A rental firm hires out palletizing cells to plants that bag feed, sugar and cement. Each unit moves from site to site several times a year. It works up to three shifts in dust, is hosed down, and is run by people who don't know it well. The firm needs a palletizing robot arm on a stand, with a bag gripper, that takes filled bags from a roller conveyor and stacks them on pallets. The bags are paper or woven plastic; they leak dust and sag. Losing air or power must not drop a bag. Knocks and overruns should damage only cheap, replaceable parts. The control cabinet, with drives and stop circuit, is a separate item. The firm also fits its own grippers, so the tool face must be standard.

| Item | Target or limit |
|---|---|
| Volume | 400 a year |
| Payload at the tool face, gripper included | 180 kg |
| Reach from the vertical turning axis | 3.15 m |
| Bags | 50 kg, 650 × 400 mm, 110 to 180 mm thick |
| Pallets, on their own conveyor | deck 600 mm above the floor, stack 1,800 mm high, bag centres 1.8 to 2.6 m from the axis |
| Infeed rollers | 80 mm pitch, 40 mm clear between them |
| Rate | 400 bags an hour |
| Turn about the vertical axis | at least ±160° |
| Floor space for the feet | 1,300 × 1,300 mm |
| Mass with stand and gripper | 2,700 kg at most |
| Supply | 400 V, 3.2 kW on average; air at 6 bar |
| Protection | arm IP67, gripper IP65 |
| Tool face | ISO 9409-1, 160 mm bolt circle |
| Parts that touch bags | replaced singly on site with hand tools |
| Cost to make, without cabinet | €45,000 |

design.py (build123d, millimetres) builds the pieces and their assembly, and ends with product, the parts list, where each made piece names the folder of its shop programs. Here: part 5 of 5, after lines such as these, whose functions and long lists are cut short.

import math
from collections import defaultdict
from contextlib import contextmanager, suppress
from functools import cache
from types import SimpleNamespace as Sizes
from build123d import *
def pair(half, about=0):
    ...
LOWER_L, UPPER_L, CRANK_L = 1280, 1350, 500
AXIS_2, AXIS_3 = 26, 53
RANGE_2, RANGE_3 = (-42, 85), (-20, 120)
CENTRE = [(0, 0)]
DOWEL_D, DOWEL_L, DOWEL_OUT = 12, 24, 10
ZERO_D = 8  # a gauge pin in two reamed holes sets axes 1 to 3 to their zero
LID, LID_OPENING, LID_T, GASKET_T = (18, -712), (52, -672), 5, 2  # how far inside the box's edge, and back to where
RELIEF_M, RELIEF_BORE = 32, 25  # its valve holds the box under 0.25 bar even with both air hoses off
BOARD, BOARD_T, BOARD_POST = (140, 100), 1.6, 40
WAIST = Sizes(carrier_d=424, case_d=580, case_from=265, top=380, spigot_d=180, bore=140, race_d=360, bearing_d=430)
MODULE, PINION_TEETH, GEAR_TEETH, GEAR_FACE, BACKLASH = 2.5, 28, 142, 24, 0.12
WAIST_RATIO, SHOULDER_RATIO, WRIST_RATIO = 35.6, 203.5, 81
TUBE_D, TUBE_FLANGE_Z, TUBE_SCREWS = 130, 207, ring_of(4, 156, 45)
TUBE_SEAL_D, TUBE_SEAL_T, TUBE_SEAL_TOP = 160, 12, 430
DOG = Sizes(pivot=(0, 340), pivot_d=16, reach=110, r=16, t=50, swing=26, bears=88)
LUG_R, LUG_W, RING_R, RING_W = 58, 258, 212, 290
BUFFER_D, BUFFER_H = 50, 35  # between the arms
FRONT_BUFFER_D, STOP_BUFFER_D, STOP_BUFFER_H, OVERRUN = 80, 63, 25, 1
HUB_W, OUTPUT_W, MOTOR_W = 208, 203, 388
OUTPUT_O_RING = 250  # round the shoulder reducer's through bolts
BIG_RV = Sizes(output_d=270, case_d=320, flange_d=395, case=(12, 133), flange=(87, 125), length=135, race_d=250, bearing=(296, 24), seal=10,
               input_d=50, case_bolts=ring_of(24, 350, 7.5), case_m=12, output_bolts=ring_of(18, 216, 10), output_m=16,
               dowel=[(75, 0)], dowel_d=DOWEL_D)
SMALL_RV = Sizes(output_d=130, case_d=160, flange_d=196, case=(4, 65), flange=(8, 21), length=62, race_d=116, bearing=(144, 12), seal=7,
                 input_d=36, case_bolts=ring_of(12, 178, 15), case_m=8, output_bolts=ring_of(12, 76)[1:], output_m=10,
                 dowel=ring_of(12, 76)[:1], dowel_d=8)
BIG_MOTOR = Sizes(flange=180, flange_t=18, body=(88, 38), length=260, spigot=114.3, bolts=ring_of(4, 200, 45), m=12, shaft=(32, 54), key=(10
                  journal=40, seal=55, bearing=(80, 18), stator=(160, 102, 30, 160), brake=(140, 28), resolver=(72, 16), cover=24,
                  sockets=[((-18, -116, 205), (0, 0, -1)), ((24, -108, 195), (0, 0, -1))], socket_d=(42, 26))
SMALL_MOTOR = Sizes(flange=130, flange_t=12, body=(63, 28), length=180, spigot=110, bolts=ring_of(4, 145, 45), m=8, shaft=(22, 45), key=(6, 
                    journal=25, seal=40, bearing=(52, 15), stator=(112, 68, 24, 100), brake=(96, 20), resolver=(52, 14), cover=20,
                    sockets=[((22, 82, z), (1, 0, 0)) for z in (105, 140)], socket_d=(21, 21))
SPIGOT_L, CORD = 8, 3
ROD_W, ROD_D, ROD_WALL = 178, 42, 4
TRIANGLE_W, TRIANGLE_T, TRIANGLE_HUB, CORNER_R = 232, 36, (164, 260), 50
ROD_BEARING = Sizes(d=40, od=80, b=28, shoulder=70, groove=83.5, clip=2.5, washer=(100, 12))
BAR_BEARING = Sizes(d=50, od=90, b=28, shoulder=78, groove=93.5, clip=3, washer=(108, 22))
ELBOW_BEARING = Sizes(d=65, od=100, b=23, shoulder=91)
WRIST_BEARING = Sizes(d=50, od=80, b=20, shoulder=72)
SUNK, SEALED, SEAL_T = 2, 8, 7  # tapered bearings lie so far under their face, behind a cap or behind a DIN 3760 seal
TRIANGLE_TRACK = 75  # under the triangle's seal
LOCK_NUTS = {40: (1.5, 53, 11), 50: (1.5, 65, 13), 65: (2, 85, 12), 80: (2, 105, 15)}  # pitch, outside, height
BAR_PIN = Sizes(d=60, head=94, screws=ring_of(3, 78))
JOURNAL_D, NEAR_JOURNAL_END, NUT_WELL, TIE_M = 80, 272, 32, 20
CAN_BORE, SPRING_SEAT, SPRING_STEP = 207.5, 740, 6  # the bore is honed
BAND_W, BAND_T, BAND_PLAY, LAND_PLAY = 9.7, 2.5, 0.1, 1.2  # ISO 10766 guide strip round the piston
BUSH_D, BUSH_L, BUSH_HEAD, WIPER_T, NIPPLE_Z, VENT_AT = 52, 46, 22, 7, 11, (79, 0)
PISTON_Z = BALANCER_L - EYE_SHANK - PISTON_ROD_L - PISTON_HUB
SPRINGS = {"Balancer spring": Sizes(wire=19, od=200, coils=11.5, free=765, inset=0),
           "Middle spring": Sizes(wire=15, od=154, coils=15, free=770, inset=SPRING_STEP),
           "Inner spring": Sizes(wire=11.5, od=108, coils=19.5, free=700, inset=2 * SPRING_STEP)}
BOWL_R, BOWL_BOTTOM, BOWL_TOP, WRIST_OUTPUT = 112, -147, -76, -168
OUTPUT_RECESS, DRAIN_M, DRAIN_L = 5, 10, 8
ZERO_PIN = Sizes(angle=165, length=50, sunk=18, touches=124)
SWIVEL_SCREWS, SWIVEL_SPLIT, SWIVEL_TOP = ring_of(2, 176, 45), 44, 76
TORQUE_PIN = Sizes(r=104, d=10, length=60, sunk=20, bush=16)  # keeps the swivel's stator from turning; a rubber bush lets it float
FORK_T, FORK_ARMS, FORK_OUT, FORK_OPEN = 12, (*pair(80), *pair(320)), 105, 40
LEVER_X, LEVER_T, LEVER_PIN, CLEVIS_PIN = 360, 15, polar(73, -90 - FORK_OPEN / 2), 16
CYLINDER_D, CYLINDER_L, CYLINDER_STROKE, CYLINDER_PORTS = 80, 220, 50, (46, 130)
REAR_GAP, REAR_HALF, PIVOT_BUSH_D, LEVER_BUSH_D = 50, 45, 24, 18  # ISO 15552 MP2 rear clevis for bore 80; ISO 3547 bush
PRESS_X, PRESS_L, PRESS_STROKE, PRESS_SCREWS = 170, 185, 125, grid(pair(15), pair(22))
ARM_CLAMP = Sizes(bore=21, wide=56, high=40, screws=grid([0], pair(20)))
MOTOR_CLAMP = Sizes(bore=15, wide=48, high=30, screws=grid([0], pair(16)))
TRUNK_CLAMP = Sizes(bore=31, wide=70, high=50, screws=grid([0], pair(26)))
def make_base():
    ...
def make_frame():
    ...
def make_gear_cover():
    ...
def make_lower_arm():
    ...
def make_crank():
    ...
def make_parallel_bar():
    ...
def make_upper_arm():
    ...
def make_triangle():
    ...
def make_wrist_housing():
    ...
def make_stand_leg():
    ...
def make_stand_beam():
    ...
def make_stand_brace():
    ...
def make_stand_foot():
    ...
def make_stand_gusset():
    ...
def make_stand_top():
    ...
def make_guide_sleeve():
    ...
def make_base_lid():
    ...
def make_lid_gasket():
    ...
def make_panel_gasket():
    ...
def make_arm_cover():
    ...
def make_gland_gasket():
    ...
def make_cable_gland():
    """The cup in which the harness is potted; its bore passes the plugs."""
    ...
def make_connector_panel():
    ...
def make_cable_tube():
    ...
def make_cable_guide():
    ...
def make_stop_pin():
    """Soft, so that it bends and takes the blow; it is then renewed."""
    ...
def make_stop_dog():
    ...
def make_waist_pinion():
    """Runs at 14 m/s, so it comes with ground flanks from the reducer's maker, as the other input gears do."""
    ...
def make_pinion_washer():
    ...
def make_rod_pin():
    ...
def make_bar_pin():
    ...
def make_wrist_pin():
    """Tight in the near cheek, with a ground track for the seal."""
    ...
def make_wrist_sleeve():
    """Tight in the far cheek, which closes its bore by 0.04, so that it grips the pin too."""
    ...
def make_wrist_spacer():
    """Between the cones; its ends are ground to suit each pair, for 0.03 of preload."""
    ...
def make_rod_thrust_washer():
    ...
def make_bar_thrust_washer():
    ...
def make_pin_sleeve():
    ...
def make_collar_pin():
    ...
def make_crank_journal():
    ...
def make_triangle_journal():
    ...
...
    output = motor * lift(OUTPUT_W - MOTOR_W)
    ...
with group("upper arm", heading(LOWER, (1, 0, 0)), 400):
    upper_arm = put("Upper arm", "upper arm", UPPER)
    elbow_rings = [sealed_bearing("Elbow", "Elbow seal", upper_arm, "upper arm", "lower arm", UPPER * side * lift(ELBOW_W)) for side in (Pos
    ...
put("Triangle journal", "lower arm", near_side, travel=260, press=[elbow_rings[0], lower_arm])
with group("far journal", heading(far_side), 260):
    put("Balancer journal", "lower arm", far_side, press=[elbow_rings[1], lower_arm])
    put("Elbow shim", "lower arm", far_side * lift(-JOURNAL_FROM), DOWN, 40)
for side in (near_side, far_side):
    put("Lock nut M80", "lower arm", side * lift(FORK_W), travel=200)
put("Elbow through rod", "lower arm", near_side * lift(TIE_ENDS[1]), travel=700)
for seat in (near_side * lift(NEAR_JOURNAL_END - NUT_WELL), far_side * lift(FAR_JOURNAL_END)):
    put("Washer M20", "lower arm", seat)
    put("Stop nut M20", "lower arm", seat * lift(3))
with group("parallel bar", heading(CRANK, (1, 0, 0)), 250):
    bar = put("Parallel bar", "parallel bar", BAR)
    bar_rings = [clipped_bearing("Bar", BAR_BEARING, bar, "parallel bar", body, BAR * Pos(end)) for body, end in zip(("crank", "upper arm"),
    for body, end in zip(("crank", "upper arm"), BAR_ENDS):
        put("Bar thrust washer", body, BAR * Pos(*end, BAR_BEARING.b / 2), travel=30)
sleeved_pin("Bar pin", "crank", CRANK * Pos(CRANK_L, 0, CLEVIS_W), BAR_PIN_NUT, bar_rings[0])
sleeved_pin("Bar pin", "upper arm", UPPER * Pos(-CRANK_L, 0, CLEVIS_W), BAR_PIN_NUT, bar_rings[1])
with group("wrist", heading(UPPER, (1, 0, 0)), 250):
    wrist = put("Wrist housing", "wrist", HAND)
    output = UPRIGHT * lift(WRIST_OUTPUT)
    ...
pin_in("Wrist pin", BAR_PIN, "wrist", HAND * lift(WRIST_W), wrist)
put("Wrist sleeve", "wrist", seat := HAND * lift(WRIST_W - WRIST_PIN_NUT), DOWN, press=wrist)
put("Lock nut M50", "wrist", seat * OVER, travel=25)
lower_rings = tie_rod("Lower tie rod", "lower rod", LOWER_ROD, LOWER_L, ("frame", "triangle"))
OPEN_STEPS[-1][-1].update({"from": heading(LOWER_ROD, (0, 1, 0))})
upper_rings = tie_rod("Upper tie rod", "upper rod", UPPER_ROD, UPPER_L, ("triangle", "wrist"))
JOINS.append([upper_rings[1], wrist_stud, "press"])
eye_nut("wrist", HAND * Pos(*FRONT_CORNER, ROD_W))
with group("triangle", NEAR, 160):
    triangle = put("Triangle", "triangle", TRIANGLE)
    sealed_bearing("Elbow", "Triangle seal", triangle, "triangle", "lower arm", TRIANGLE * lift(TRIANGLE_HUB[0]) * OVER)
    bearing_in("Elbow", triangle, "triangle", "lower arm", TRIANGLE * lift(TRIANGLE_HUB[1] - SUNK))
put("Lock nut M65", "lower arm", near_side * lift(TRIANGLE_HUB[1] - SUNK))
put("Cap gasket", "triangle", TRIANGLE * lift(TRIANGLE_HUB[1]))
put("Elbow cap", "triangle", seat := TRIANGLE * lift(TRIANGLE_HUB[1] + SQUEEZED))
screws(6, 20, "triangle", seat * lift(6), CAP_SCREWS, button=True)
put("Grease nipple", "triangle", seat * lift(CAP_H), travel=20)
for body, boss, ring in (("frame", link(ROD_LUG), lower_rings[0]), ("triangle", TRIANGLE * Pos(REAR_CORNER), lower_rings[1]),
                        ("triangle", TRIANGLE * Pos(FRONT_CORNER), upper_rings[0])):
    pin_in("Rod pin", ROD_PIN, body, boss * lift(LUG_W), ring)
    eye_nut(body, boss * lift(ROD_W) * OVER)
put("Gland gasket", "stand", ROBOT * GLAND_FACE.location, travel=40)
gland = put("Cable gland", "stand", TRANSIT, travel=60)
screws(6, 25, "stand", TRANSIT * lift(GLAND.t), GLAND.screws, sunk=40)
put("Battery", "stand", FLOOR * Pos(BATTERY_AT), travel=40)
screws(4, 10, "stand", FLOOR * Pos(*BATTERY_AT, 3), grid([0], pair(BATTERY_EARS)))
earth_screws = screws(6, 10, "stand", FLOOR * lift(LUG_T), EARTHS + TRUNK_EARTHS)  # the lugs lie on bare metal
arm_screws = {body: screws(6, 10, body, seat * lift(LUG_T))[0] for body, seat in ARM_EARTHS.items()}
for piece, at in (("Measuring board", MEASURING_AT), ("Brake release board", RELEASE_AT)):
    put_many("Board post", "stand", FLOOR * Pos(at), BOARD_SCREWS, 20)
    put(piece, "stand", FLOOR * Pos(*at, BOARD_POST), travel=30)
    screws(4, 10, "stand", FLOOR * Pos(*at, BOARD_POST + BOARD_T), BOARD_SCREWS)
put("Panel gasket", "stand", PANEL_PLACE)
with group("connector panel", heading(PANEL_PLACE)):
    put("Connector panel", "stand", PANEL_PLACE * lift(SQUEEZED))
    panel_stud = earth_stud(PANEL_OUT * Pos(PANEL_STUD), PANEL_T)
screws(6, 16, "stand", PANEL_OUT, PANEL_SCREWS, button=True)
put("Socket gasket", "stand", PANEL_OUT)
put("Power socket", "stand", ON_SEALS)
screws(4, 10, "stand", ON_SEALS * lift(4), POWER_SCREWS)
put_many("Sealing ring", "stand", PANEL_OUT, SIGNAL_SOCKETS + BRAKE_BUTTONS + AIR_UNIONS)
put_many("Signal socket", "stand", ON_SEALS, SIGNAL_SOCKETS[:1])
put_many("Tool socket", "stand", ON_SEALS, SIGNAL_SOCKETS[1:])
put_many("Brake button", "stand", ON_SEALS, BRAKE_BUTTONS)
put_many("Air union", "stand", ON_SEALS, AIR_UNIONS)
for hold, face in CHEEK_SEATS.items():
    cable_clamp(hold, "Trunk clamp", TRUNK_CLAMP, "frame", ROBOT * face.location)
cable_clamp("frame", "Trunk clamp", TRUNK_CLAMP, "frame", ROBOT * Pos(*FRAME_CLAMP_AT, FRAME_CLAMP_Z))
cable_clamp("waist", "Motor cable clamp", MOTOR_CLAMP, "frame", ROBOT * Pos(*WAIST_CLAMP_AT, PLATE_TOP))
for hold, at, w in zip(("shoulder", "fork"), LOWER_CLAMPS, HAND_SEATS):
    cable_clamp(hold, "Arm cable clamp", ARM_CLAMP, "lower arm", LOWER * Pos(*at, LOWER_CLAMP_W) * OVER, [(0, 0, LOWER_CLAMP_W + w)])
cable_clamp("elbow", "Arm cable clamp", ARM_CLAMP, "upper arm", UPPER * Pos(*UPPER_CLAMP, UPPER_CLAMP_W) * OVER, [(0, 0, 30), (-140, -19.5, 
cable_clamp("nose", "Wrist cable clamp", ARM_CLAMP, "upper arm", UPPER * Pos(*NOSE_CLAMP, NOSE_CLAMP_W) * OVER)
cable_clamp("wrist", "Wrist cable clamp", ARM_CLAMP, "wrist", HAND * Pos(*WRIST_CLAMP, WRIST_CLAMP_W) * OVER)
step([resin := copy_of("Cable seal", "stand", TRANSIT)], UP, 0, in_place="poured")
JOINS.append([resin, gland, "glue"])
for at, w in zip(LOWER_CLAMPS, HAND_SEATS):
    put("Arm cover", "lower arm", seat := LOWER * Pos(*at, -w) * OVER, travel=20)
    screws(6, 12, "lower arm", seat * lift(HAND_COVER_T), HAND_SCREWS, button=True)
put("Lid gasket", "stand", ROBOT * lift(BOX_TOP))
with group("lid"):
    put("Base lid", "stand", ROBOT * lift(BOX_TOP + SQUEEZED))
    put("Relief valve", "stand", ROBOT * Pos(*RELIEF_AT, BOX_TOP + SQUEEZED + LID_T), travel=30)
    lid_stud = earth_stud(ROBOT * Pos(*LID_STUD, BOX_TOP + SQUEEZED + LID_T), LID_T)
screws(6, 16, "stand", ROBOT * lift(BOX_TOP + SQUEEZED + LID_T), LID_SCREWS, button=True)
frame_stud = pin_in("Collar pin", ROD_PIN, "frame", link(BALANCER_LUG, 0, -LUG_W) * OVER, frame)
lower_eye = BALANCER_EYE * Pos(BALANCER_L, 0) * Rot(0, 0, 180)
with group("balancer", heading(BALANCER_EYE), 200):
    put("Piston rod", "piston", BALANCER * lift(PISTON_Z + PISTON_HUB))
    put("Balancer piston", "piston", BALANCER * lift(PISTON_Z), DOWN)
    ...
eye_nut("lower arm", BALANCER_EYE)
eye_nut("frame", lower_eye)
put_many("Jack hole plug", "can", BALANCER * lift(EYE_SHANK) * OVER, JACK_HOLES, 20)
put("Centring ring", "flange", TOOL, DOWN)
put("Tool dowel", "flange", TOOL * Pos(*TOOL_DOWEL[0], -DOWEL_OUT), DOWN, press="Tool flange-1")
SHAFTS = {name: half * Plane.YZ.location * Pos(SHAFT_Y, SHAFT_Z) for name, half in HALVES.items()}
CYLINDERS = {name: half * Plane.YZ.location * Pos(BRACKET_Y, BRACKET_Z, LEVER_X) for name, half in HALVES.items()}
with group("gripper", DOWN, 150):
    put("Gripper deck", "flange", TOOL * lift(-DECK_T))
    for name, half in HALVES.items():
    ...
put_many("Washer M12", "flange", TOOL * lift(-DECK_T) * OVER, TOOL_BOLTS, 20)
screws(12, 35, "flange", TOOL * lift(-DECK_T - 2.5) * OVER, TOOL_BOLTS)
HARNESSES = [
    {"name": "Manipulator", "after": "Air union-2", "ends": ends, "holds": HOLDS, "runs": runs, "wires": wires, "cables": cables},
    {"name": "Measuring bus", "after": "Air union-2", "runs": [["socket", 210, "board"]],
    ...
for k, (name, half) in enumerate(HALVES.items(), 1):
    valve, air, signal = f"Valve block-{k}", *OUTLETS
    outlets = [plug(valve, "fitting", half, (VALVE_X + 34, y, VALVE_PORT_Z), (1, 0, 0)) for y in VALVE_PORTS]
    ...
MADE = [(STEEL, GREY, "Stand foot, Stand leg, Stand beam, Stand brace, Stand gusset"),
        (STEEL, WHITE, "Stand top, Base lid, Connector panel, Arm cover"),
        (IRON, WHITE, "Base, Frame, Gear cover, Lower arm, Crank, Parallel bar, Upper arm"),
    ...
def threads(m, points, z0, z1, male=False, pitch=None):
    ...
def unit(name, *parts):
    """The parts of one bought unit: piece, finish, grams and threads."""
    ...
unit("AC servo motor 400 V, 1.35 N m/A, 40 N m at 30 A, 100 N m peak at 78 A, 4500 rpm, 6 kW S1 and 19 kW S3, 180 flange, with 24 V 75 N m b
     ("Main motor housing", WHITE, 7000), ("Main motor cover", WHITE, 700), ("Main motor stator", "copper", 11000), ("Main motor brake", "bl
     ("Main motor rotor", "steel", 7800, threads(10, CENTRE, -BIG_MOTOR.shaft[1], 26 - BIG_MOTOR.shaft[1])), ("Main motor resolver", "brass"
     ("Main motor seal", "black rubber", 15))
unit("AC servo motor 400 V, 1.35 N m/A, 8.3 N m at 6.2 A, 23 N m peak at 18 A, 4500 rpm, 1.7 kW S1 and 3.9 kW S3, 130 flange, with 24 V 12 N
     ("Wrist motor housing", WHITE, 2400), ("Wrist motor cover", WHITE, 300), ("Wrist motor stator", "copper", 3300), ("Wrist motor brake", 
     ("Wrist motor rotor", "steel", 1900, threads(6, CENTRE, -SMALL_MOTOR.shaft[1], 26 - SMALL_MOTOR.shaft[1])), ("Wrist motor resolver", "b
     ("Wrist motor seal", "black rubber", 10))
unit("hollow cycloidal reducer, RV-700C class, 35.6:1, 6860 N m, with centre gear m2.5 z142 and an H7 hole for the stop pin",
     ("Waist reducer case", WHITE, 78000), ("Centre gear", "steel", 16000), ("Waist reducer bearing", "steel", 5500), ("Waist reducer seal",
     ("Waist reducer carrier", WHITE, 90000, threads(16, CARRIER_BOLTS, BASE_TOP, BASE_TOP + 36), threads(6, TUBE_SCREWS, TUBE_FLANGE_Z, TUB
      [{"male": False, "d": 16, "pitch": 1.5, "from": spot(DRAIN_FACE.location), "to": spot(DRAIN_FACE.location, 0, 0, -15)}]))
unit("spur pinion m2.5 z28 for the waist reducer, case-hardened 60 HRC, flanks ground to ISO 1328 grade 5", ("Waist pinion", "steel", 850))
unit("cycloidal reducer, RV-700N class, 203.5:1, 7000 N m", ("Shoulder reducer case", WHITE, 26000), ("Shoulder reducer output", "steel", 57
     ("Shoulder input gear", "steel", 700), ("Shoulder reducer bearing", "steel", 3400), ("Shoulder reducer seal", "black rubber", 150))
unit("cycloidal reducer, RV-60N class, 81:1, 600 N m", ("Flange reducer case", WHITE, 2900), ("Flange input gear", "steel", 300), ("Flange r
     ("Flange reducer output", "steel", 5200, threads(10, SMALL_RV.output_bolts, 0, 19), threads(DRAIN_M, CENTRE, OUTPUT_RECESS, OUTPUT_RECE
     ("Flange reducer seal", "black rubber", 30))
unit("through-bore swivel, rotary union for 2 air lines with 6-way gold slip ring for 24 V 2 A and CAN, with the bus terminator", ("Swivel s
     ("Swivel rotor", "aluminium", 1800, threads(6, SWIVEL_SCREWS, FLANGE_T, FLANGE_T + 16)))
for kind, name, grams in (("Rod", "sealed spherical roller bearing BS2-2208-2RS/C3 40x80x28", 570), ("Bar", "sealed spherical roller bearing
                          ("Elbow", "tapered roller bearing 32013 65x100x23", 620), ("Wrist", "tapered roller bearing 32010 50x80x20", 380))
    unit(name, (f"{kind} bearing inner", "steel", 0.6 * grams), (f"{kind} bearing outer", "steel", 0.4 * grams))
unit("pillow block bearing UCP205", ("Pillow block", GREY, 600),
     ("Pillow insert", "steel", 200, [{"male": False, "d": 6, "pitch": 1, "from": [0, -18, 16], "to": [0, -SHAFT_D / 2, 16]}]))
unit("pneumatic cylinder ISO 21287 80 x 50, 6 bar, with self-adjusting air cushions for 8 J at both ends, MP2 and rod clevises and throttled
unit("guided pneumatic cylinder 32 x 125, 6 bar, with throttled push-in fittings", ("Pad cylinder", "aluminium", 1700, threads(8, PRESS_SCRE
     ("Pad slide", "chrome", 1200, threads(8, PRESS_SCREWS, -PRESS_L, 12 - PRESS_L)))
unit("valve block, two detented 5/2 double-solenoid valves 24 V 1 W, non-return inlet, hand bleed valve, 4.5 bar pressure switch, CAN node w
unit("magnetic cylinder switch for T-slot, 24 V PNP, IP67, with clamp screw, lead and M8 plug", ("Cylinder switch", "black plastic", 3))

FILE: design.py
for m, (pitch, od, high) in LOCK_NUTS.items():
    unit(f"{'self-locking slotted lock nut KMK' if m < 60 else 'slotted lock nut DIN 981'} M{m}x{pitch}",
         (f"Lock nut M{m}", "zinc steel", round(0.0058 * (od * od - m * m) * high), threads(m, CENTRE, 0, high, pitch=pitch)))
unit("parallel key DIN 6885 A 10x8x36", ("Main motor key", "steel", 21))
unit("parallel key DIN 6885 A 6x6x28", ("Wrist motor key", "steel", 8))
BOUGHT["Guide strip"] = {"bought": f"PTFE guide strip {BAND_W} x {BAND_T}, cut to length", "finish": "#6b4f32 plastic", "material": "PTFE", "flexible": True, "grams": 25}
unit("radial shaft seal 130x160x12 FKM", ("Tube seal", "black rubber", 110))
PIVOT_SEALS = {"Elbow seal": (JOURNAL_D, ELBOW_BEARING.od), "Triangle seal": (TRIANGLE_TRACK, ELBOW_BEARING.od), "Wrist seal": (BAR_PIN.d, WRIST_BEARING.od)}
for (piece, (d, od)), grams in zip(PIVOT_SEALS.items(), (35, 40, 27)):
    unit(f"radial shaft seal {d}x{od}x{SEAL_T} NBR", (piece, "black rubber", grams))
unit("rubber buffer 50 x 35 with M10 stud", ("Buffer", "black rubber", 110, threads(10, CENTRE, 0, -18, True)))
for piece, d, grams in (("Front buffer", FRONT_BUFFER_D, 290), ("Stop buffer", STOP_BUFFER_D, 180)):
    BOUGHT[piece] = {"bought": f"solid polyurethane buffer {d} x {STOP_BUFFER_H}, 92 Shore A, with M12 stud", "finish": "black rubber", "material": "TPU", "grams": grams,
                     "threads": threads(12, CENTRE, 0, -18, True)}
unit(f"rod wiper {ROD_D}x{ROD_D + 10}x{WIPER_T} NBR, metal cased", ("Rod wiper", "black rubber", 12))
unit("grease nipple DIN 71412 A M6x1", ("Grease nipple", "zinc steel", 3, threads(6, CENTRE, 0, -5.5, True)))
unit("sintered bronze breather filter M8", ("Breather", "bronze", 8, threads(8, CENTRE, 0, -7, True)))
unit(f"wrapped PTFE-lined bush ISO 3547 {CLEVIS_PIN}x{LEVER_BUSH_D}x{LEVER_T}", ("Lever bush", "bronze", 6))
unit(f"rubber bush {TORQUE_PIN.d}x{TORQUE_PIN.bush}x10 NBR", ("Torque bush", "black rubber", 1.5))
unit(f"shoulder screw ISO 7379 {DOG.pivot_d} x {DOG.t}, M12", ("Shoulder screw", "zinc steel", 130, threads(12, CENTRE, 0, -18, True)))
unit("pivot pin ISO 15552 AA4 for bore 80", ("Cylinder pin", "zinc steel", 160))
unit("oil plug DIN 908 M16x1.5 with captive seal", ("Oil plug", "zinc steel", 25, threads(16, CENTRE, 0, -12, True, 1.5)))
unit("screw plug DIN 908 M16x1.5 with captive seal", ("Jack hole plug", "zinc steel", 25, threads(16, CENTRE, 0, -12, True, 1.5)))
unit(f"oil plug DIN 908 M{DRAIN_M}x1 with captive seal", ("Drain plug", "zinc steel", 8, threads(DRAIN_M, CENTRE, 0, -DRAIN_L, True, 1)))
unit(f"enclosure pressure relief valve M{RELIEF_M}x1.5, bore {RELIEF_BORE}, opens at 0.05 bar, IP67, with captive seal",
     ("Relief valve", "black plastic", 25, threads(RELIEF_M, CENTRE, 0, -10, True, 1.5)))
unit("two-part polyurethane potting resin", ("Cable seal", "black plastic", 120))
unit("flat sealing ring 16x20x2 NBR", ("Sealing ring", "black rubber", 0.3))
unit("bonded seal M6 6.7x11x1, steel ring with NBR lip", ("Bonded seal", "zinc steel", 0.4))
unit("flange gasket for a size 16 B housing, NBR", ("Socket gasket", "black rubber", 4))
unit("changeover push button M16x1.5, 24 V 3 A, IP67, with guard collar and leads", ("Brake button", "black plastic", 15, threads(16, CENTRE, 0, -10, True, 1.5)))
for piece, size, grams in (("Trunk clamp", TRUNK_CLAMP, 45), ("Motor cable clamp", MOTOR_CLAMP, 20), ("Arm cable clamp", ARM_CLAMP, 30), ("Wrist cable clamp", ARM_CLAMP, 30)):
    unit(f"half of a split cable clamp block {size.bore} mm, rubber lined", (piece, "black plastic", grams))
unit("hexagon spacer M4x40, male and female", ("Board post", "brass", 14, threads(4, CENTRE, 0, -8, True), threads(4, CENTRE, BOARD_POST, BOARD_POST - 10)))
unit("primary lithium battery pack 7.2 V 3.6 Ah, with protection, fuse and lead", ("Battery", "black plastic", 90))
unit("heavy-duty bulkhead socket, size 16 B, modular: 12 contacts 830 V 40 A, 8 contacts 16 A in a module of their own, leading earth contact, IP67", ("Power socket", "aluminium", 330))
unit("M12 8-pin bulkhead socket M16x1.5, IP67", ("Signal socket", "zinc steel", 35, threads(16, CENTRE, 0, -10, True, 1.5)))
unit("M12 5-pin B-coded bulkhead socket M16x1.5, IP67", ("Tool socket", "zinc steel", 35, threads(16, CENTRE, 0, -10, True, 1.5)))
unit("bulkhead push-in air union 8 mm M16x1.5", ("Air union", "brass", 40, threads(16, CENTRE, 0, -10, True, 1.5)))
O_RINGS = {"Main motor O-ring": BIG_MOTOR.spigot, "Wrist motor O-ring": SMALL_MOTOR.spigot, "Shoulder reducer O-ring": BIG_RV.case_d,
           "Flange reducer O-ring": SMALL_RV.case_d, "Tube O-ring": WAIST.bore, "Waist O-ring": CASE_O_RING + 0.6 * CORD, "Output O-ring": OUTPUT_O_RING + 0.6 * CORD}
BOUGHT |= {piece: {"bought": f"ORING {d - 1.6 * CORD:g}x{CORD}", "material": "rubber NBR"} for piece, d in O_RINGS.items()}
BOUGHT |= {f"Circlip {size.od}": {"bought": f"circlip DIN 472 {size.od}x{size.clip}", "finish": "blackened steel", "material": "spring steel", "flexible": True}
           for size in (ROD_BEARING, BAR_BEARING)}
BOUGHT |= {piece: {"bought": name} for piece, name in {
    "Base bolt": "ISO4017 M24x80", "Washer M24": "ISO7089 M24", "Washer M20": "ISO7089 M20", "Washer M12": "ISO7089 M12", "Wide washer M6": "wide washer ISO 7093, 6.4x18x1.6",
    "Stop nut M20": "ISO7040 M20", "Stop nut M8": "ISO7040 M8", "Stop nut M6": "ISO7040 M6", "Nut M6": "ISO4032 M6",
    "Elbow through rod": f"ROD M20x{TIE_ENDS[1] - TIE_ENDS[0]}", "Torque pin": f"ISO2338 {TORQUE_PIN.d}x{TORQUE_PIN.length}",
    "Tool dowel": f"ISO2338 {DOWEL_D}x{DOWEL_L}", "Reducer dowel": f"ISO2338 {DOWEL_D}x{DOWEL_L}", "Flange dowel": f"ISO2338 {SMALL_RV.dowel_d}x{DOWEL_L}",
    "Zero pin": f"ISO2338 {ZERO_D}x{ZERO_PIN.length}", "Set screw": "ISO4026 M6x6", "E-clip": f"DIN6799 {CLIP_GROOVE}"}.items()}


def copies(piece, shape):
    return [place * shape for place in PLACES[piece]]


def hinge(name, on, moves, place, way=DOWN, **more):
    """About the Z of a place; on a link, a positive turn leans it forward."""
    return {"name": name, "type": "hinge", "on": on, "moves": moves, "at": spot(place), "axis": heading(place, way), **more}


def slide(name, on, moves, place, way, **more):
    return {**hinge(name, on, moves, place, way, **more), "type": "slide"}


def loop(first, second, place):
    return {"between": [first, second], "at": spot(place), "axis": heading(place)}


def from_pose(low, high, pose):
    return [low - pose, high - pose]


if __name__ == "__main__":
    assembly = Compound(children=[
        *copies("Stand foot", make_stand_foot()),  # Stand foot
        *copies("Stand leg", make_stand_leg()),  # Stand leg
        *copies("Stand brace", make_stand_brace()),  # Stand brace
        *copies("Stand beam", make_stand_beam()),  # Stand beam
        *copies("Stand gusset", make_stand_gusset()),  # Stand gusset
        *copies("Stand top", make_stand_top()),  # Stand top
        *copies("Guide sleeve", make_guide_sleeve()),  # Guide sleeve
        *copies("Frame", make_frame()),  # Frame
        *copies("Cable tube", make_cable_tube()),  # Cable tube
        *copies("Base", make_base()),  # Base
        *copies("Waist pinion", make_waist_pinion()),  # Waist pinion
        *copies("Pinion washer", make_pinion_washer()),  # Pinion washer
        *copies("Lower arm", make_lower_arm()),  # Lower arm
        *copies("Crank", make_crank()),  # Crank
        *copies("Crank journal", make_crank_journal()),  # Crank journal
        *copies("Gear cover", make_gear_cover()),  # Gear cover
        *copies("Upper arm", make_upper_arm()),  # Upper arm
        *copies("Triangle journal", make_triangle_journal()),  # Triangle journal
        *copies("Balancer journal", make_balancer_journal()),  # Balancer journal
        *copies("Parallel bar", make_parallel_bar()),  # Parallel bar
        *copies("Bar pin", make_bar_pin()),  # Bar pin
        *copies("Pin sleeve", make_pin_sleeve()),  # Pin sleeve
        *copies("Wrist housing", make_wrist_housing()),  # Wrist housing
        *copies("Tool flange", make_tool_flange()),  # Tool flange
        *copies("Collar pin", make_collar_pin()),  # Collar pin
        *copies("Wrist pin", make_wrist_pin()),  # Wrist pin
        *copies("Lower tie rod", make_lower_tie_rod()),  # Lower tie rod
        *copies("Rod eye", make_rod_eye()),  # Rod eye
        *copies("Upper tie rod", make_upper_tie_rod()),  # Upper tie rod
        *copies("Triangle", make_triangle()),  # Triangle
        *copies("Elbow cap", make_elbow_cap()),  # Elbow cap
        *copies("Rod pin", make_rod_pin()),  # Rod pin
        *copies("Piston rod", make_piston_rod()),  # Piston rod
        *copies("Balancer guide", make_balancer_guide()),  # Balancer guide
        *copies("Guide bush", make_guide_bush()),  # Guide bush
        *copies("Balancer spring", make_balancer_spring()),  # Balancer spring
        *copies("Balancer piston", make_balancer_piston()),  # Balancer piston
        *copies("Balancer head", make_balancer_head()),  # Balancer head

        *copies("Balancer can", make_balancer_can()),  # Balancer can
        *copies("Measuring board", make_measuring_board()),  # Measuring board
        *copies("Brake release board", make_brake_release_board()),  # Brake release board
        *copies("Panel gasket", make_panel_gasket()),  # Panel gasket
        *copies("Connector panel", make_connector_panel()),  # Connector panel
        *copies("Lid gasket", make_lid_gasket()),  # Lid gasket
        *copies("Base lid", make_base_lid()),  # Base lid
        *copies("Centring ring", make_centring_ring()),  # Centring ring
        *copies("Gripper deck", make_gripper_deck()),  # Gripper deck
        *copies("Gripper rail", make_gripper_rail()),  # Gripper rail
        *copies("Cylinder bracket", make_cylinder_bracket()),  # Cylinder bracket
        *copies("Fork shaft", make_fork_shaft()),  # Fork shaft
        *copies("Fork arm", make_fork_arm()),  # Fork arm
        *copies("Fork lever", make_fork_lever()),  # Fork lever
        *copies("Comb bar", make_comb_bar()),  # Comb bar
        *copies("Tine", make_tine()),  # Tine
        *copies("Clevis pin", make_clevis_pin()),  # Clevis pin
        *copies("Top pad", make_top_pad()),  # Top pad
        *copies("Stop pin", make_stop_pin()),  # Stop pin
        *copies("Stop dog", make_stop_dog()),  # Stop dog
        *copies("Rod thrust washer", make_rod_thrust_washer()),  # Rod thrust washer
        *copies("Bar thrust washer", make_bar_thrust_washer()),  # Bar thrust washer
        *copies("Balancer eye", make_balancer_eye()),  # Balancer eye
        *copies("Middle spring", make_middle_spring()),  # Middle spring
        *copies("Inner spring", make_inner_spring()),  # Inner spring
        *copies("Arm cover", make_arm_cover()),  # Arm cover
        *copies("Cable gland", make_cable_gland()),  # Cable gland
        *copies("Gland gasket", make_gland_gasket()),  # Gland gasket
        *copies("Pivot bush", make_pivot_bush()),  # Pivot bush
        *copies("Wrist sleeve", make_wrist_sleeve()),  # Wrist sleeve
        *copies("Wrist spacer", make_wrist_spacer()),  # Wrist spacer
        *copies("Elbow shim", make_elbow_shim()),  # Elbow shim
        *copies("Spring sleeve", make_spring_sleeve()),  # Spring sleeve
        *copies("Cable guide", make_cable_guide()),  # Cable guide
        *copies("Wide washer M6", make_washer(6.4, 18, 1.6)),  # Wide washer M6
        *copies("Cap gasket", make_cap_gasket()),  # Cap gasket
        *copies("Tube seal", make_lip_seal(TUBE_D, TUBE_SEAL_D, TUBE_SEAL_T)),  # Tube seal
        *copies("Centre gear", make_centre_gear()),  # Centre gear
        *copies("Waist reducer case", make_waist_case()),  # Waist reducer case
        *copies("Waist reducer carrier", make_waist_carrier()),  # Waist reducer carrier
        *copies("Waist reducer seal", make_reducer_seal(400, WAIST.bearing_d, 12)),  # Waist reducer seal
        *copies("Waist reducer bearing", make_ball_bearing(WAIST.race_d, WAIST.bearing_d, WAIST_BEARING_T)),  # Waist reducer bearing
        *copies("Waist O-ring", make_o_ring(O_RINGS["Waist O-ring"])),  # Waist O-ring
        *copies("Tube O-ring", make_o_ring(O_RINGS["Tube O-ring"])),  # Tube O-ring
        *copies("Washer M24", make_washer(25, 44, 4)),  # Washer M24
        *copies("Base bolt", make_base_bolt()),  # Base bolt
        *copies("Main motor rotor", make_motor_rotor(BIG_MOTOR)),  # Main motor rotor
        *copies("Main motor housing", make_motor_housing(BIG_MOTOR)),  # Main motor housing
        *copies("Main motor stator", make_motor_stator(BIG_MOTOR)),  # Main motor stator
        *copies("Main motor brake", make_motor_brake(BIG_MOTOR)),  # Main motor brake
        *copies("Main motor resolver", make_motor_resolver(BIG_MOTOR)),  # Main motor resolver
        *copies("Main motor cover", make_motor_cover(BIG_MOTOR)),  # Main motor cover
        *copies("Main motor bearing", make_ball_bearing(BIG_MOTOR.journal, *BIG_MOTOR.bearing)),  # Main motor bearing
        *copies("Main motor seal", make_lip_seal(BIG_MOTOR.journal, BIG_MOTOR.seal, SEAL_T)),  # Main motor seal
        *copies("Main motor O-ring", make_o_ring(O_RINGS["Main motor O-ring"])),  # Main motor O-ring
        *copies("Main motor key", make_key(BIG_MOTOR)),  # Main motor key
        *copies("Buffer", make_buffer(BUFFER_D, BUFFER_H, 10)),  # Buffer
        *copies("Front buffer", make_buffer(FRONT_BUFFER_D, STOP_BUFFER_H, 12)),  # Front buffer
        *copies("Stop buffer", make_buffer(STOP_BUFFER_D, STOP_BUFFER_H, 12)),  # Stop buffer
        *copies("Oil plug", make_oil_plug()),  # Oil plug
        *copies("Jack hole plug", make_oil_plug()),  # Jack hole plug
        *copies("Drain plug", make_oil_plug(DRAIN_M, DRAIN_L, 14, 5)),  # Drain plug
        *copies("Relief valve", make_relief_valve()),  # Relief valve
        *copies("Elbow seal", make_lip_seal(*PIVOT_SEALS["Elbow seal"], SEAL_T)),  # Elbow seal
        *copies("Triangle seal", make_lip_seal(*PIVOT_SEALS["Triangle seal"], SEAL_T)),  # Triangle seal
        *copies("Wrist seal", make_lip_seal(*PIVOT_SEALS["Wrist seal"], SEAL_T)),  # Wrist seal
        *copies("Zero pin", make_plain_pin(ZERO_D, 0, ZERO_PIN.length)),  # Zero pin
        *copies("Cylinder switch", make_cylinder_switch()),  # Cylinder switch
        *copies("Trunk clamp", make_cable_clamp(TRUNK_CLAMP)),  # Trunk clamp
        *copies("Motor cable clamp", make_cable_clamp(MOTOR_CLAMP)),  # Motor cable clamp
        *copies("Arm cable clamp", make_cable_clamp(ARM_CLAMP)),  # Arm cable clamp
        *copies("Bar bearing outer", make_outer_ring(BAR_BEARING)),  # Bar bearing outer
        *copies("Bar bearing inner", make_inner_ring(BAR_BEARING)),  # Bar bearing inner
        *copies("Circlip 90", make_circlip(BAR_BEARING)),  # Circlip 90
        *copies("Lock nut M50", make_lock_nut(50)),  # Lock nut M50
        *copies("Shoulder reducer case", make_reducer_case(BIG_RV, BIG_GROOVES)),  # Shoulder reducer case
        *copies("Shoulder reducer output", make_reducer_output(BIG_RV, BIG_MOTOR, MOTOR_W - OUTPUT_W, through=True)),  # Shoulder reducer output
        *copies("Shoulder reducer seal", make_reducer_seal(BIG_RV.output_d, BIG_RV.bearing[0], BIG_RV.seal)),  # Shoulder reducer seal
        *copies("Shoulder reducer bearing", make_ball_bearing(BIG_RV.race_d, *BIG_RV.bearing)),  # Shoulder reducer bearing
        *copies("Shoulder reducer O-ring", make_o_ring(O_RINGS["Shoulder reducer O-ring"])),  # Shoulder reducer O-ring
        *copies("Output O-ring", make_o_ring(O_RINGS["Output O-ring"])),  # Output O-ring
        *copies("Shoulder input gear", make_input_gear(BIG_RV, BIG_MOTOR, MOTOR_W - OUTPUT_W)),  # Shoulder input gear
        *copies("Wrist cable clamp", make_cable_clamp(ARM_CLAMP)),  # Wrist cable clamp
        *copies("Elbow bearing outer", make_outer_ring(ELBOW_BEARING, tapered=True)),  # Elbow bearing outer
        *copies("Elbow bearing inner", make_inner_ring(ELBOW_BEARING, tapered=True)),  # Elbow bearing inner
        *copies("Wrist bearing outer", make_outer_ring(WRIST_BEARING, tapered=True)),  # Wrist bearing outer
        *copies("Wrist bearing inner", make_inner_ring(WRIST_BEARING, tapered=True)),  # Wrist bearing inner
        *copies("Lock nut M80", make_lock_nut(80)),  # Lock nut M80
        *copies("Elbow through rod", make_plain_pin(TIE_M, TIE_ENDS[0] - TIE_ENDS[1], 0)),  # Elbow through rod
        *copies("Washer M20", make_washer(21, 37, 3)),  # Washer M20
        *copies("Stop nut M20", make_stop_nut(20, 30, 18, 24)),  # Stop nut M20
        *copies("Flange reducer case", make_reducer_case(SMALL_RV, SMALL_GROOVES)),  # Flange reducer case
        *copies("Flange reducer output", make_reducer_output(SMALL_RV, SMALL_MOTOR, BOWL_TOP - WRIST_OUTPUT, through=False)),  # Flange reducer output
        *copies("Flange reducer seal", make_reducer_seal(SMALL_RV.output_d, SMALL_RV.bearing[0], SMALL_RV.seal)),  # Flange reducer seal
        *copies("Flange reducer bearing", make_ball_bearing(SMALL_RV.race_d, *SMALL_RV.bearing)),  # Flange reducer bearing
        *copies("Flange reducer O-ring", make_o_ring(O_RINGS["Flange reducer O-ring"])),  # Flange reducer O-ring
        *copies("Wrist motor rotor", make_motor_rotor(SMALL_MOTOR)),  # Wrist motor rotor
        *copies("Wrist motor housing", make_motor_housing(SMALL_MOTOR)),  # Wrist motor housing
        *copies("Wrist motor stator", make_motor_stator(SMALL_MOTOR)),  # Wrist motor stator
        *copies("Wrist motor brake", make_motor_brake(SMALL_MOTOR)),  # Wrist motor brake
        *copies("Wrist motor resolver", make_motor_resolver(SMALL_MOTOR)),  # Wrist motor resolver
        *copies("Wrist motor cover", make_motor_cover(SMALL_MOTOR)),  # Wrist motor cover
        *copies("Wrist motor bearing", make_ball_bearing(SMALL_MOTOR.journal, *SMALL_MOTOR.bearing)),  # Wrist motor bearing
        *copies("Wrist motor seal", make_lip_seal(SMALL_MOTOR.journal, SMALL_MOTOR.seal, SEAL_T)),  # Wrist motor seal
        *copies("Wrist motor O-ring", make_o_ring(O_RINGS["Wrist motor O-ring"])),  # Wrist motor O-ring
        *copies("Wrist motor key", make_key(SMALL_MOTOR)),  # Wrist motor key
        *copies("Flange input gear", make_input_gear(SMALL_RV, SMALL_MOTOR, BOWL_TOP - WRIST_OUTPUT)),  # Flange input gear
        *copies("Swivel stator", make_swivel_stator()),  # Swivel stator
        *copies("Swivel rotor", make_swivel_rotor()),  # Swivel rotor
        *copies("Rod bearing outer", make_outer_ring(ROD_BEARING)),  # Rod bearing outer
        *copies("Rod bearing inner", make_inner_ring(ROD_BEARING)),  # Rod bearing inner
        *copies("Circlip 80", make_circlip(ROD_BEARING)),  # Circlip 80
        *copies("Lock nut M40", make_lock_nut(40)),  # Lock nut M40
        *copies("Lock nut M65", make_lock_nut(65)),  # Lock nut M65
        *copies("Guide strip", make_guide_strip()),  # Guide strip
        *copies("Cable seal", make_cable_seal()),  # Cable seal
        *copies("Battery", make_battery()),  # Battery
        *copies("Board post", make_board_post()),  # Board post
        *copies("Bonded seal", make_washer(6.7, 11, 1)),  # Bonded seal
        *copies("Nut M6", make_nut(6, 10, 5.2)),  # Nut M6
        *copies("Stop nut M6", make_stop_nut(6, 10, 5.2, 7)),  # Stop nut M6
        *copies("Socket gasket", make_socket_gasket()),  # Socket gasket
        *copies("Power socket", make_power_socket()),  # Power socket
        *copies("Sealing ring", make_washer(16, 20, GASKET_T)),  # Sealing ring
        *copies("Signal socket", make_bulkhead(11, through=False)),  # Signal socket
        *copies("Brake button", make_brake_button()),  # Brake button
        *copies("Air union", make_bulkhead(8, through=True)),  # Air union
        *copies("Tool dowel", make_plain_pin(DOWEL_D, 0, DOWEL_L)),  # Tool dowel
        *copies("Reducer dowel", make_plain_pin(DOWEL_D, 0, DOWEL_L)),  # Reducer dowel
        *copies("Flange dowel", make_plain_pin(SMALL_RV.dowel_d, 0, DOWEL_L)),  # Flange dowel
        *copies("Torque pin", make_plain_pin(TORQUE_PIN.d, 0, TORQUE_PIN.length)),  # Torque pin
        *copies("Torque bush", make_washer(TORQUE_PIN.d - 0.3, TORQUE_PIN.bush + 0.3, SWIVEL_TOP - SWIVEL_EAR_Z)),  # Torque bush
        *copies("Tool socket", make_bulkhead(11, through=False)),  # Tool socket
        *copies("Rod wiper", make_wiper()),  # Rod wiper
        *copies("Grease nipple", make_grease_nipple()),  # Grease nipple
        *copies("Breather", make_breather()),  # Breather
        *copies("Lever bush", make_washer(CLEVIS_PIN, LEVER_BUSH_D, LEVER_T)),  # Lever bush
        *copies("Cylinder pin", make_cylinder_pin()),  # Cylinder pin
        *copies("Stop nut M8", make_stop_nut(8, 13, 6.8, 9.2)),  # Stop nut M8
        *copies("Pad cylinder", make_pad_cylinder()),  # Pad cylinder
        *copies("Pad slide", make_pad_slide()),  # Pad slide
        *copies("Valve block", make_valve_block()),  # Valve block
        *copies("Pillow block", make_pillow_block()),  # Pillow block
        *copies("Pillow insert", make_pillow_insert()),  # Pillow insert
        *copies("Set screw", make_plain_pin(6, -6, 0)),  # Set screw
        *copies("Cylinder barrel", make_cylinder_barrel()),  # Cylinder barrel
        *copies("Cylinder rod", make_cylinder_rod()),  # Cylinder rod
        *copies("E-clip", make_e_clip()),  # E-clip
        *copies("Washer M12", make_washer(13, 24, 2.5)),  # Washer M12
        *copies("Cap screw M16x60", make_cap_screw(16, 60)),  # Cap screw M16x60
        *copies("Cap screw M6x20", make_cap_screw(6, 20)),  # Cap screw M6x20
        *copies("Cap screw M16x70", make_cap_screw(16, 70)),  # Cap screw M16x70
        *copies("Cap screw M12x35", make_cap_screw(12, 35)),  # Cap screw M12x35
        *copies("Cap screw M6x60", make_cap_screw(6, 60)),  # Cap screw M6x60
        *copies("Cap screw M6x40", make_cap_screw(6, 40)),  # Cap screw M6x40
        *copies("Cap screw M16x160", make_cap_screw(16, 160)),  # Cap screw M16x160
        *copies("Cap screw M12x80", make_cap_screw(12, 80)),  # Cap screw M12x80
        *copies("Cap screw M10x35", make_cap_screw(10, 35)),  # Cap screw M10x35
        *copies("Cap screw M6x50", make_cap_screw(6, 50)),  # Cap screw M6x50
        *copies("Cap screw M8x30", make_cap_screw(8, 30)),  # Cap screw M8x30
        *copies("Cap screw M8x25", make_cap_screw(8, 25)),  # Cap screw M8x25
        *copies("Cap screw M6x25", make_cap_screw(6, 25)),  # Cap screw M6x25
        *copies("Button screw M6x16", make_button_screw(6, 16)),  # Button screw M6x16
        *copies("Cap screw M20x50", make_cap_screw(20, 50)),  # Cap screw M20x50
        *copies("Cap screw M4x10", make_cap_screw(4, 10)),  # Cap screw M4x10
        *copies("Cap screw M6x10", make_cap_screw(6, 10)),  # Cap screw M6x10
        *copies("Button screw M6x20", make_button_screw(6, 20)),  # Button screw M6x20
        *copies("Button screw M8x30", make_button_screw(8, 30)),  # Button screw M8x30
        *copies("Button screw M8x20", make_button_screw(8, 20)),  # Button screw M8x20
        *copies("Cap screw M10x30", make_cap_screw(10, 30)),  # Cap screw M10x30
        *copies("Shoulder screw", make_shoulder_screw()),  # Shoulder screw
        *copies("Cap screw M6x35", make_cap_screw(6, 35)),  # Cap screw M6x35
        *copies("Button screw M6x12", make_button_screw(6, 12)),  # Button screw M6x12
        *copies("Button screw M8x12", make_button_screw(8, 12)),  # Button screw M8x12
    ])

    product = {
        "name": "Four-axis palletizing robot, 180 kg, with stand and bag gripper",
        "yearly": 400,
        "pieces": {**{piece: {"folder": piece.lower().replace(" ", "_"), "material": material, "finish": finish}
                      for material, finish, pieces in MADE for piece in pieces.split(", ")}, **BOUGHT},
        "bodies": BODIES,
        "joins": JOINS,

        "joints": [
            hinge("axis 1", "stand", "frame", ROBOT * lift(WAIST_DECK - 40), UP, range=[-180, 180]),
            hinge("waist stop", "stand", "stop dog", STOP_DOG * lift(DOG.t / 2), UP, range=list(pair(DOG.swing))),
            # The arms stay 20 to 160 degrees apart, so each shoulder axis runs its whole range with the other near its middle.
            # The controller also keeps the gripper off frame and stand where the arm is folded right in
            hinge("axis 2", "frame", "lower arm", LOWER * lift(RING_W), range=from_pose(*RANGE_2, AXIS_2), after={"axis 3": 22 - AXIS_3}),
            hinge("axis 3", "frame", "crank", CRANK * lift(-RING_W), range=from_pose(*RANGE_3, AXIS_3), after={"axis 2": 50 - AXIS_2}),
            hinge("elbow", "lower arm", "upper arm", UPPER),
            hinge("wrist pivot", "upper arm", "wrist", HAND),
            hinge("axis 4", "wrist", "flange", UPRIGHT * lift(BOWL_BOTTOM), UP, range=[-300, 300]),
            hinge("crank pin", "crank", "parallel bar", BAR),
            hinge("triangle pivot", "lower arm", "triangle", TRIANGLE * lift(TRIANGLE_W)),
            hinge("lower rod pivot", "frame", "lower rod", LOWER_ROD),
            hinge("upper rod pivot", "triangle", "upper rod", UPPER_ROD),
            hinge("balancer pivot", "lower arm", "can", BALANCER_EYE),
            slide("balancer stroke", "can", "piston", BALANCER * lift(SPRING_SEAT), UP),
            hinge("centre gear", "frame", "centre gear", ROBOT * lift(WAIST_DECK), UP),
            *[hinge(f"rotor {axis}", "wrist" if axis == 4 else "frame", f"rotor {axis}", place, UP) for axis, place in MOTORS.items()],
            *[hinge(f"{name} fork", "flange", f"{name} fork", shaft, UP) for name, shaft in SHAFTS.items()],
            *[hinge(f"{name} cylinder pivot", "flange", f"{name} barrel", place) for name, place in CYLINDERS.items()],
            *[slide(f"{name} cylinder", f"{name} barrel", f"{name} ram", place * Pos(CYLINDER_L / 2, 0), (1, 0, 0), range=[0, CYLINDER_STROKE]) for name, place in CYLINDERS.items()],
            slide("pad", "flange", "pad", TOOL * Pos(PRESS_X, 0, -PRESS_L / 2), DOWN, range=[0, PRESS_STROKE])],
        "loops": [loop("parallel bar", "upper arm", BAR * Pos(LOWER_L, 0)), loop("lower rod", "triangle", LOWER_ROD * Pos(LOWER_L, 0)),
                  loop("upper rod", "wrist", UPPER_ROD * Pos(UPPER_L, 0)), loop("piston", "frame", lower_eye),
                  *[loop(f"{name} ram", f"{name} fork", place * Pos(CYLINDER_L, 0)) for name, place in CYLINDERS.items()]],
        "couples": [
            {"follows": "centre gear", "drive": "axis 1", "ratio": -WAIST_RATIO, "between": ["Centre gear-1", "Waist reducer carrier-1"], "unit": True},
            {"follows": "rotor 1", "drive": "centre gear", "ratio": -GEAR_TEETH / PINION_TEETH, "between": ["Waist pinion-1", "Centre gear-1"]},
            {"follows": "rotor 2", "drive": "axis 2", "ratio": -SHOULDER_RATIO, "between": ["Shoulder input gear-1", "Shoulder reducer output-1"], "unit": True},
            {"follows": "rotor 3", "drive": "axis 3", "ratio": SHOULDER_RATIO, "between": ["Shoulder input gear-2", "Shoulder reducer output-2"], "unit": True},
            {"follows": "rotor 4", "drive": "axis 4", "ratio": WRIST_RATIO, "between": ["Flange input gear-1", "Flange reducer output-1"], "unit": True}],
        "followers": [{"joint": "waist stop", "between": ["Stop dog-1", "Stop pin-1"], "pushed": True}],
        "stops": [{"joint": "waist stop", "at": end, "between": ["Stop dog-1", post]} for end, post in zip((DOG.swing, -DOG.swing), stop_posts)],
        "springs": [{"copy": f"{piece}-1", "from": ["piston", spot(BALANCER, 0, 0, PISTON_Z + spring.inset)], "to": ["can", spot(BALANCER, 0, 0, SPRING_SEAT - spring.inset)]}
                    for piece, spring in SPRINGS.items()],
        "drives": [
            {"joint": "axis 1", "by": ["Main motor stator-1", "Main motor rotor-1"], "rated": 6000, "peak": 15000, "speed": 130, "brake": True},
            {"joint": "axis 2", "by": ["Main motor stator-2", "Main motor rotor-2"], "rated": 6900, "peak": 17000, "speed": 130, "brake": True},
            {"joint": "axis 3", "by": ["Main motor stator-3", "Main motor rotor-3"], "rated": 6900, "peak": 17000, "speed": 130, "brake": True},
            {"joint": "axis 4", "by": ["Wrist motor stator-1", "Wrist motor rotor-1"], "rated": 550, "peak": 1500, "speed": 300, "brake": True},
            *[{"joint": f"{name} cylinder", "by": [f"Cylinder barrel-{k}", f"Cylinder rod-{k}"], "rated": 2800, "peak": 3000, "speed": 300} for k, name in enumerate(HALVES, 1)],
            # Both pad cylinders push, and the rating is their sum; one is named
            {"joint": "pad", "by": ["Pad cylinder-1", "Pad slide-1"], "rated": 720, "peak": 960, "speed": 400}],
        "tools": [{"on": "Tool flange-1", "at": spot(TOOL), "payload_kg": 180}],  # gripper and bag together
        "harnesses": HARNESSES,
        "order": OPEN_STEPS[0],
        "show": [{"move": {"far cylinder": 50, "near cylinder": 50}, "seconds": 0.4},
                 {"move": {"axis 2": 6, "axis 3": 6}, "seconds": 0.5},
                 {"move": {"far cylinder": 0, "near cylinder": 0, "pad": 90}, "seconds": 0.5},
                 {"move": {"axis 2": -22, "axis 3": -36}, "seconds": 0.9},
                 {"move": {"axis 1": -90, "axis 4": 90}, "seconds": 1.1},
                 {"move": {"axis 2": 36, "axis 3": 12}, "seconds": 1},
                 {"move": {"far cylinder": 50, "near cylinder": 50, "pad": 0}, "seconds": 0.4},
                 {"move": {"axis 2": -10, "axis 3": -20}, "seconds": 0.8},
                 {"move": {"axis 1": 0, "axis 2": 0, "axis 3": 0, "axis 4": 0, "far cylinder": 0, "near cylinder": 0}, "seconds": 1.1}],
        "stands": False,
        "mounted": feet,  # levelled on shims, on four M20 floor anchors each, inside the cell's fence; anchors and fence belong to the site
        # 1650 kg for the robot; 670 kg for the stand and 75 kg for the gripper are estimates.
        "spec": {"grams": 2395000, "volts": 400, "watts": 3200, "mates": [["Tool flange-1", "PCD 160"]],
                 "ip": 67,  # of the arm; the gripper's valves and swivel are IP65
                 # A 50 kg bag, lifted at 1 g under the pad, puts 1000 N on each fork, and 170 N on each of six tines.
                 "loads": [{"on": "Tine-5", "newtons": 170, "way": list(DOWN)}],
                 "work": [{"drive": "far cylinder", "by": "fluid", "out": "far fork", "travel": FORK_OPEN, "newtons": 60000, "rated": 2800}]},
    }
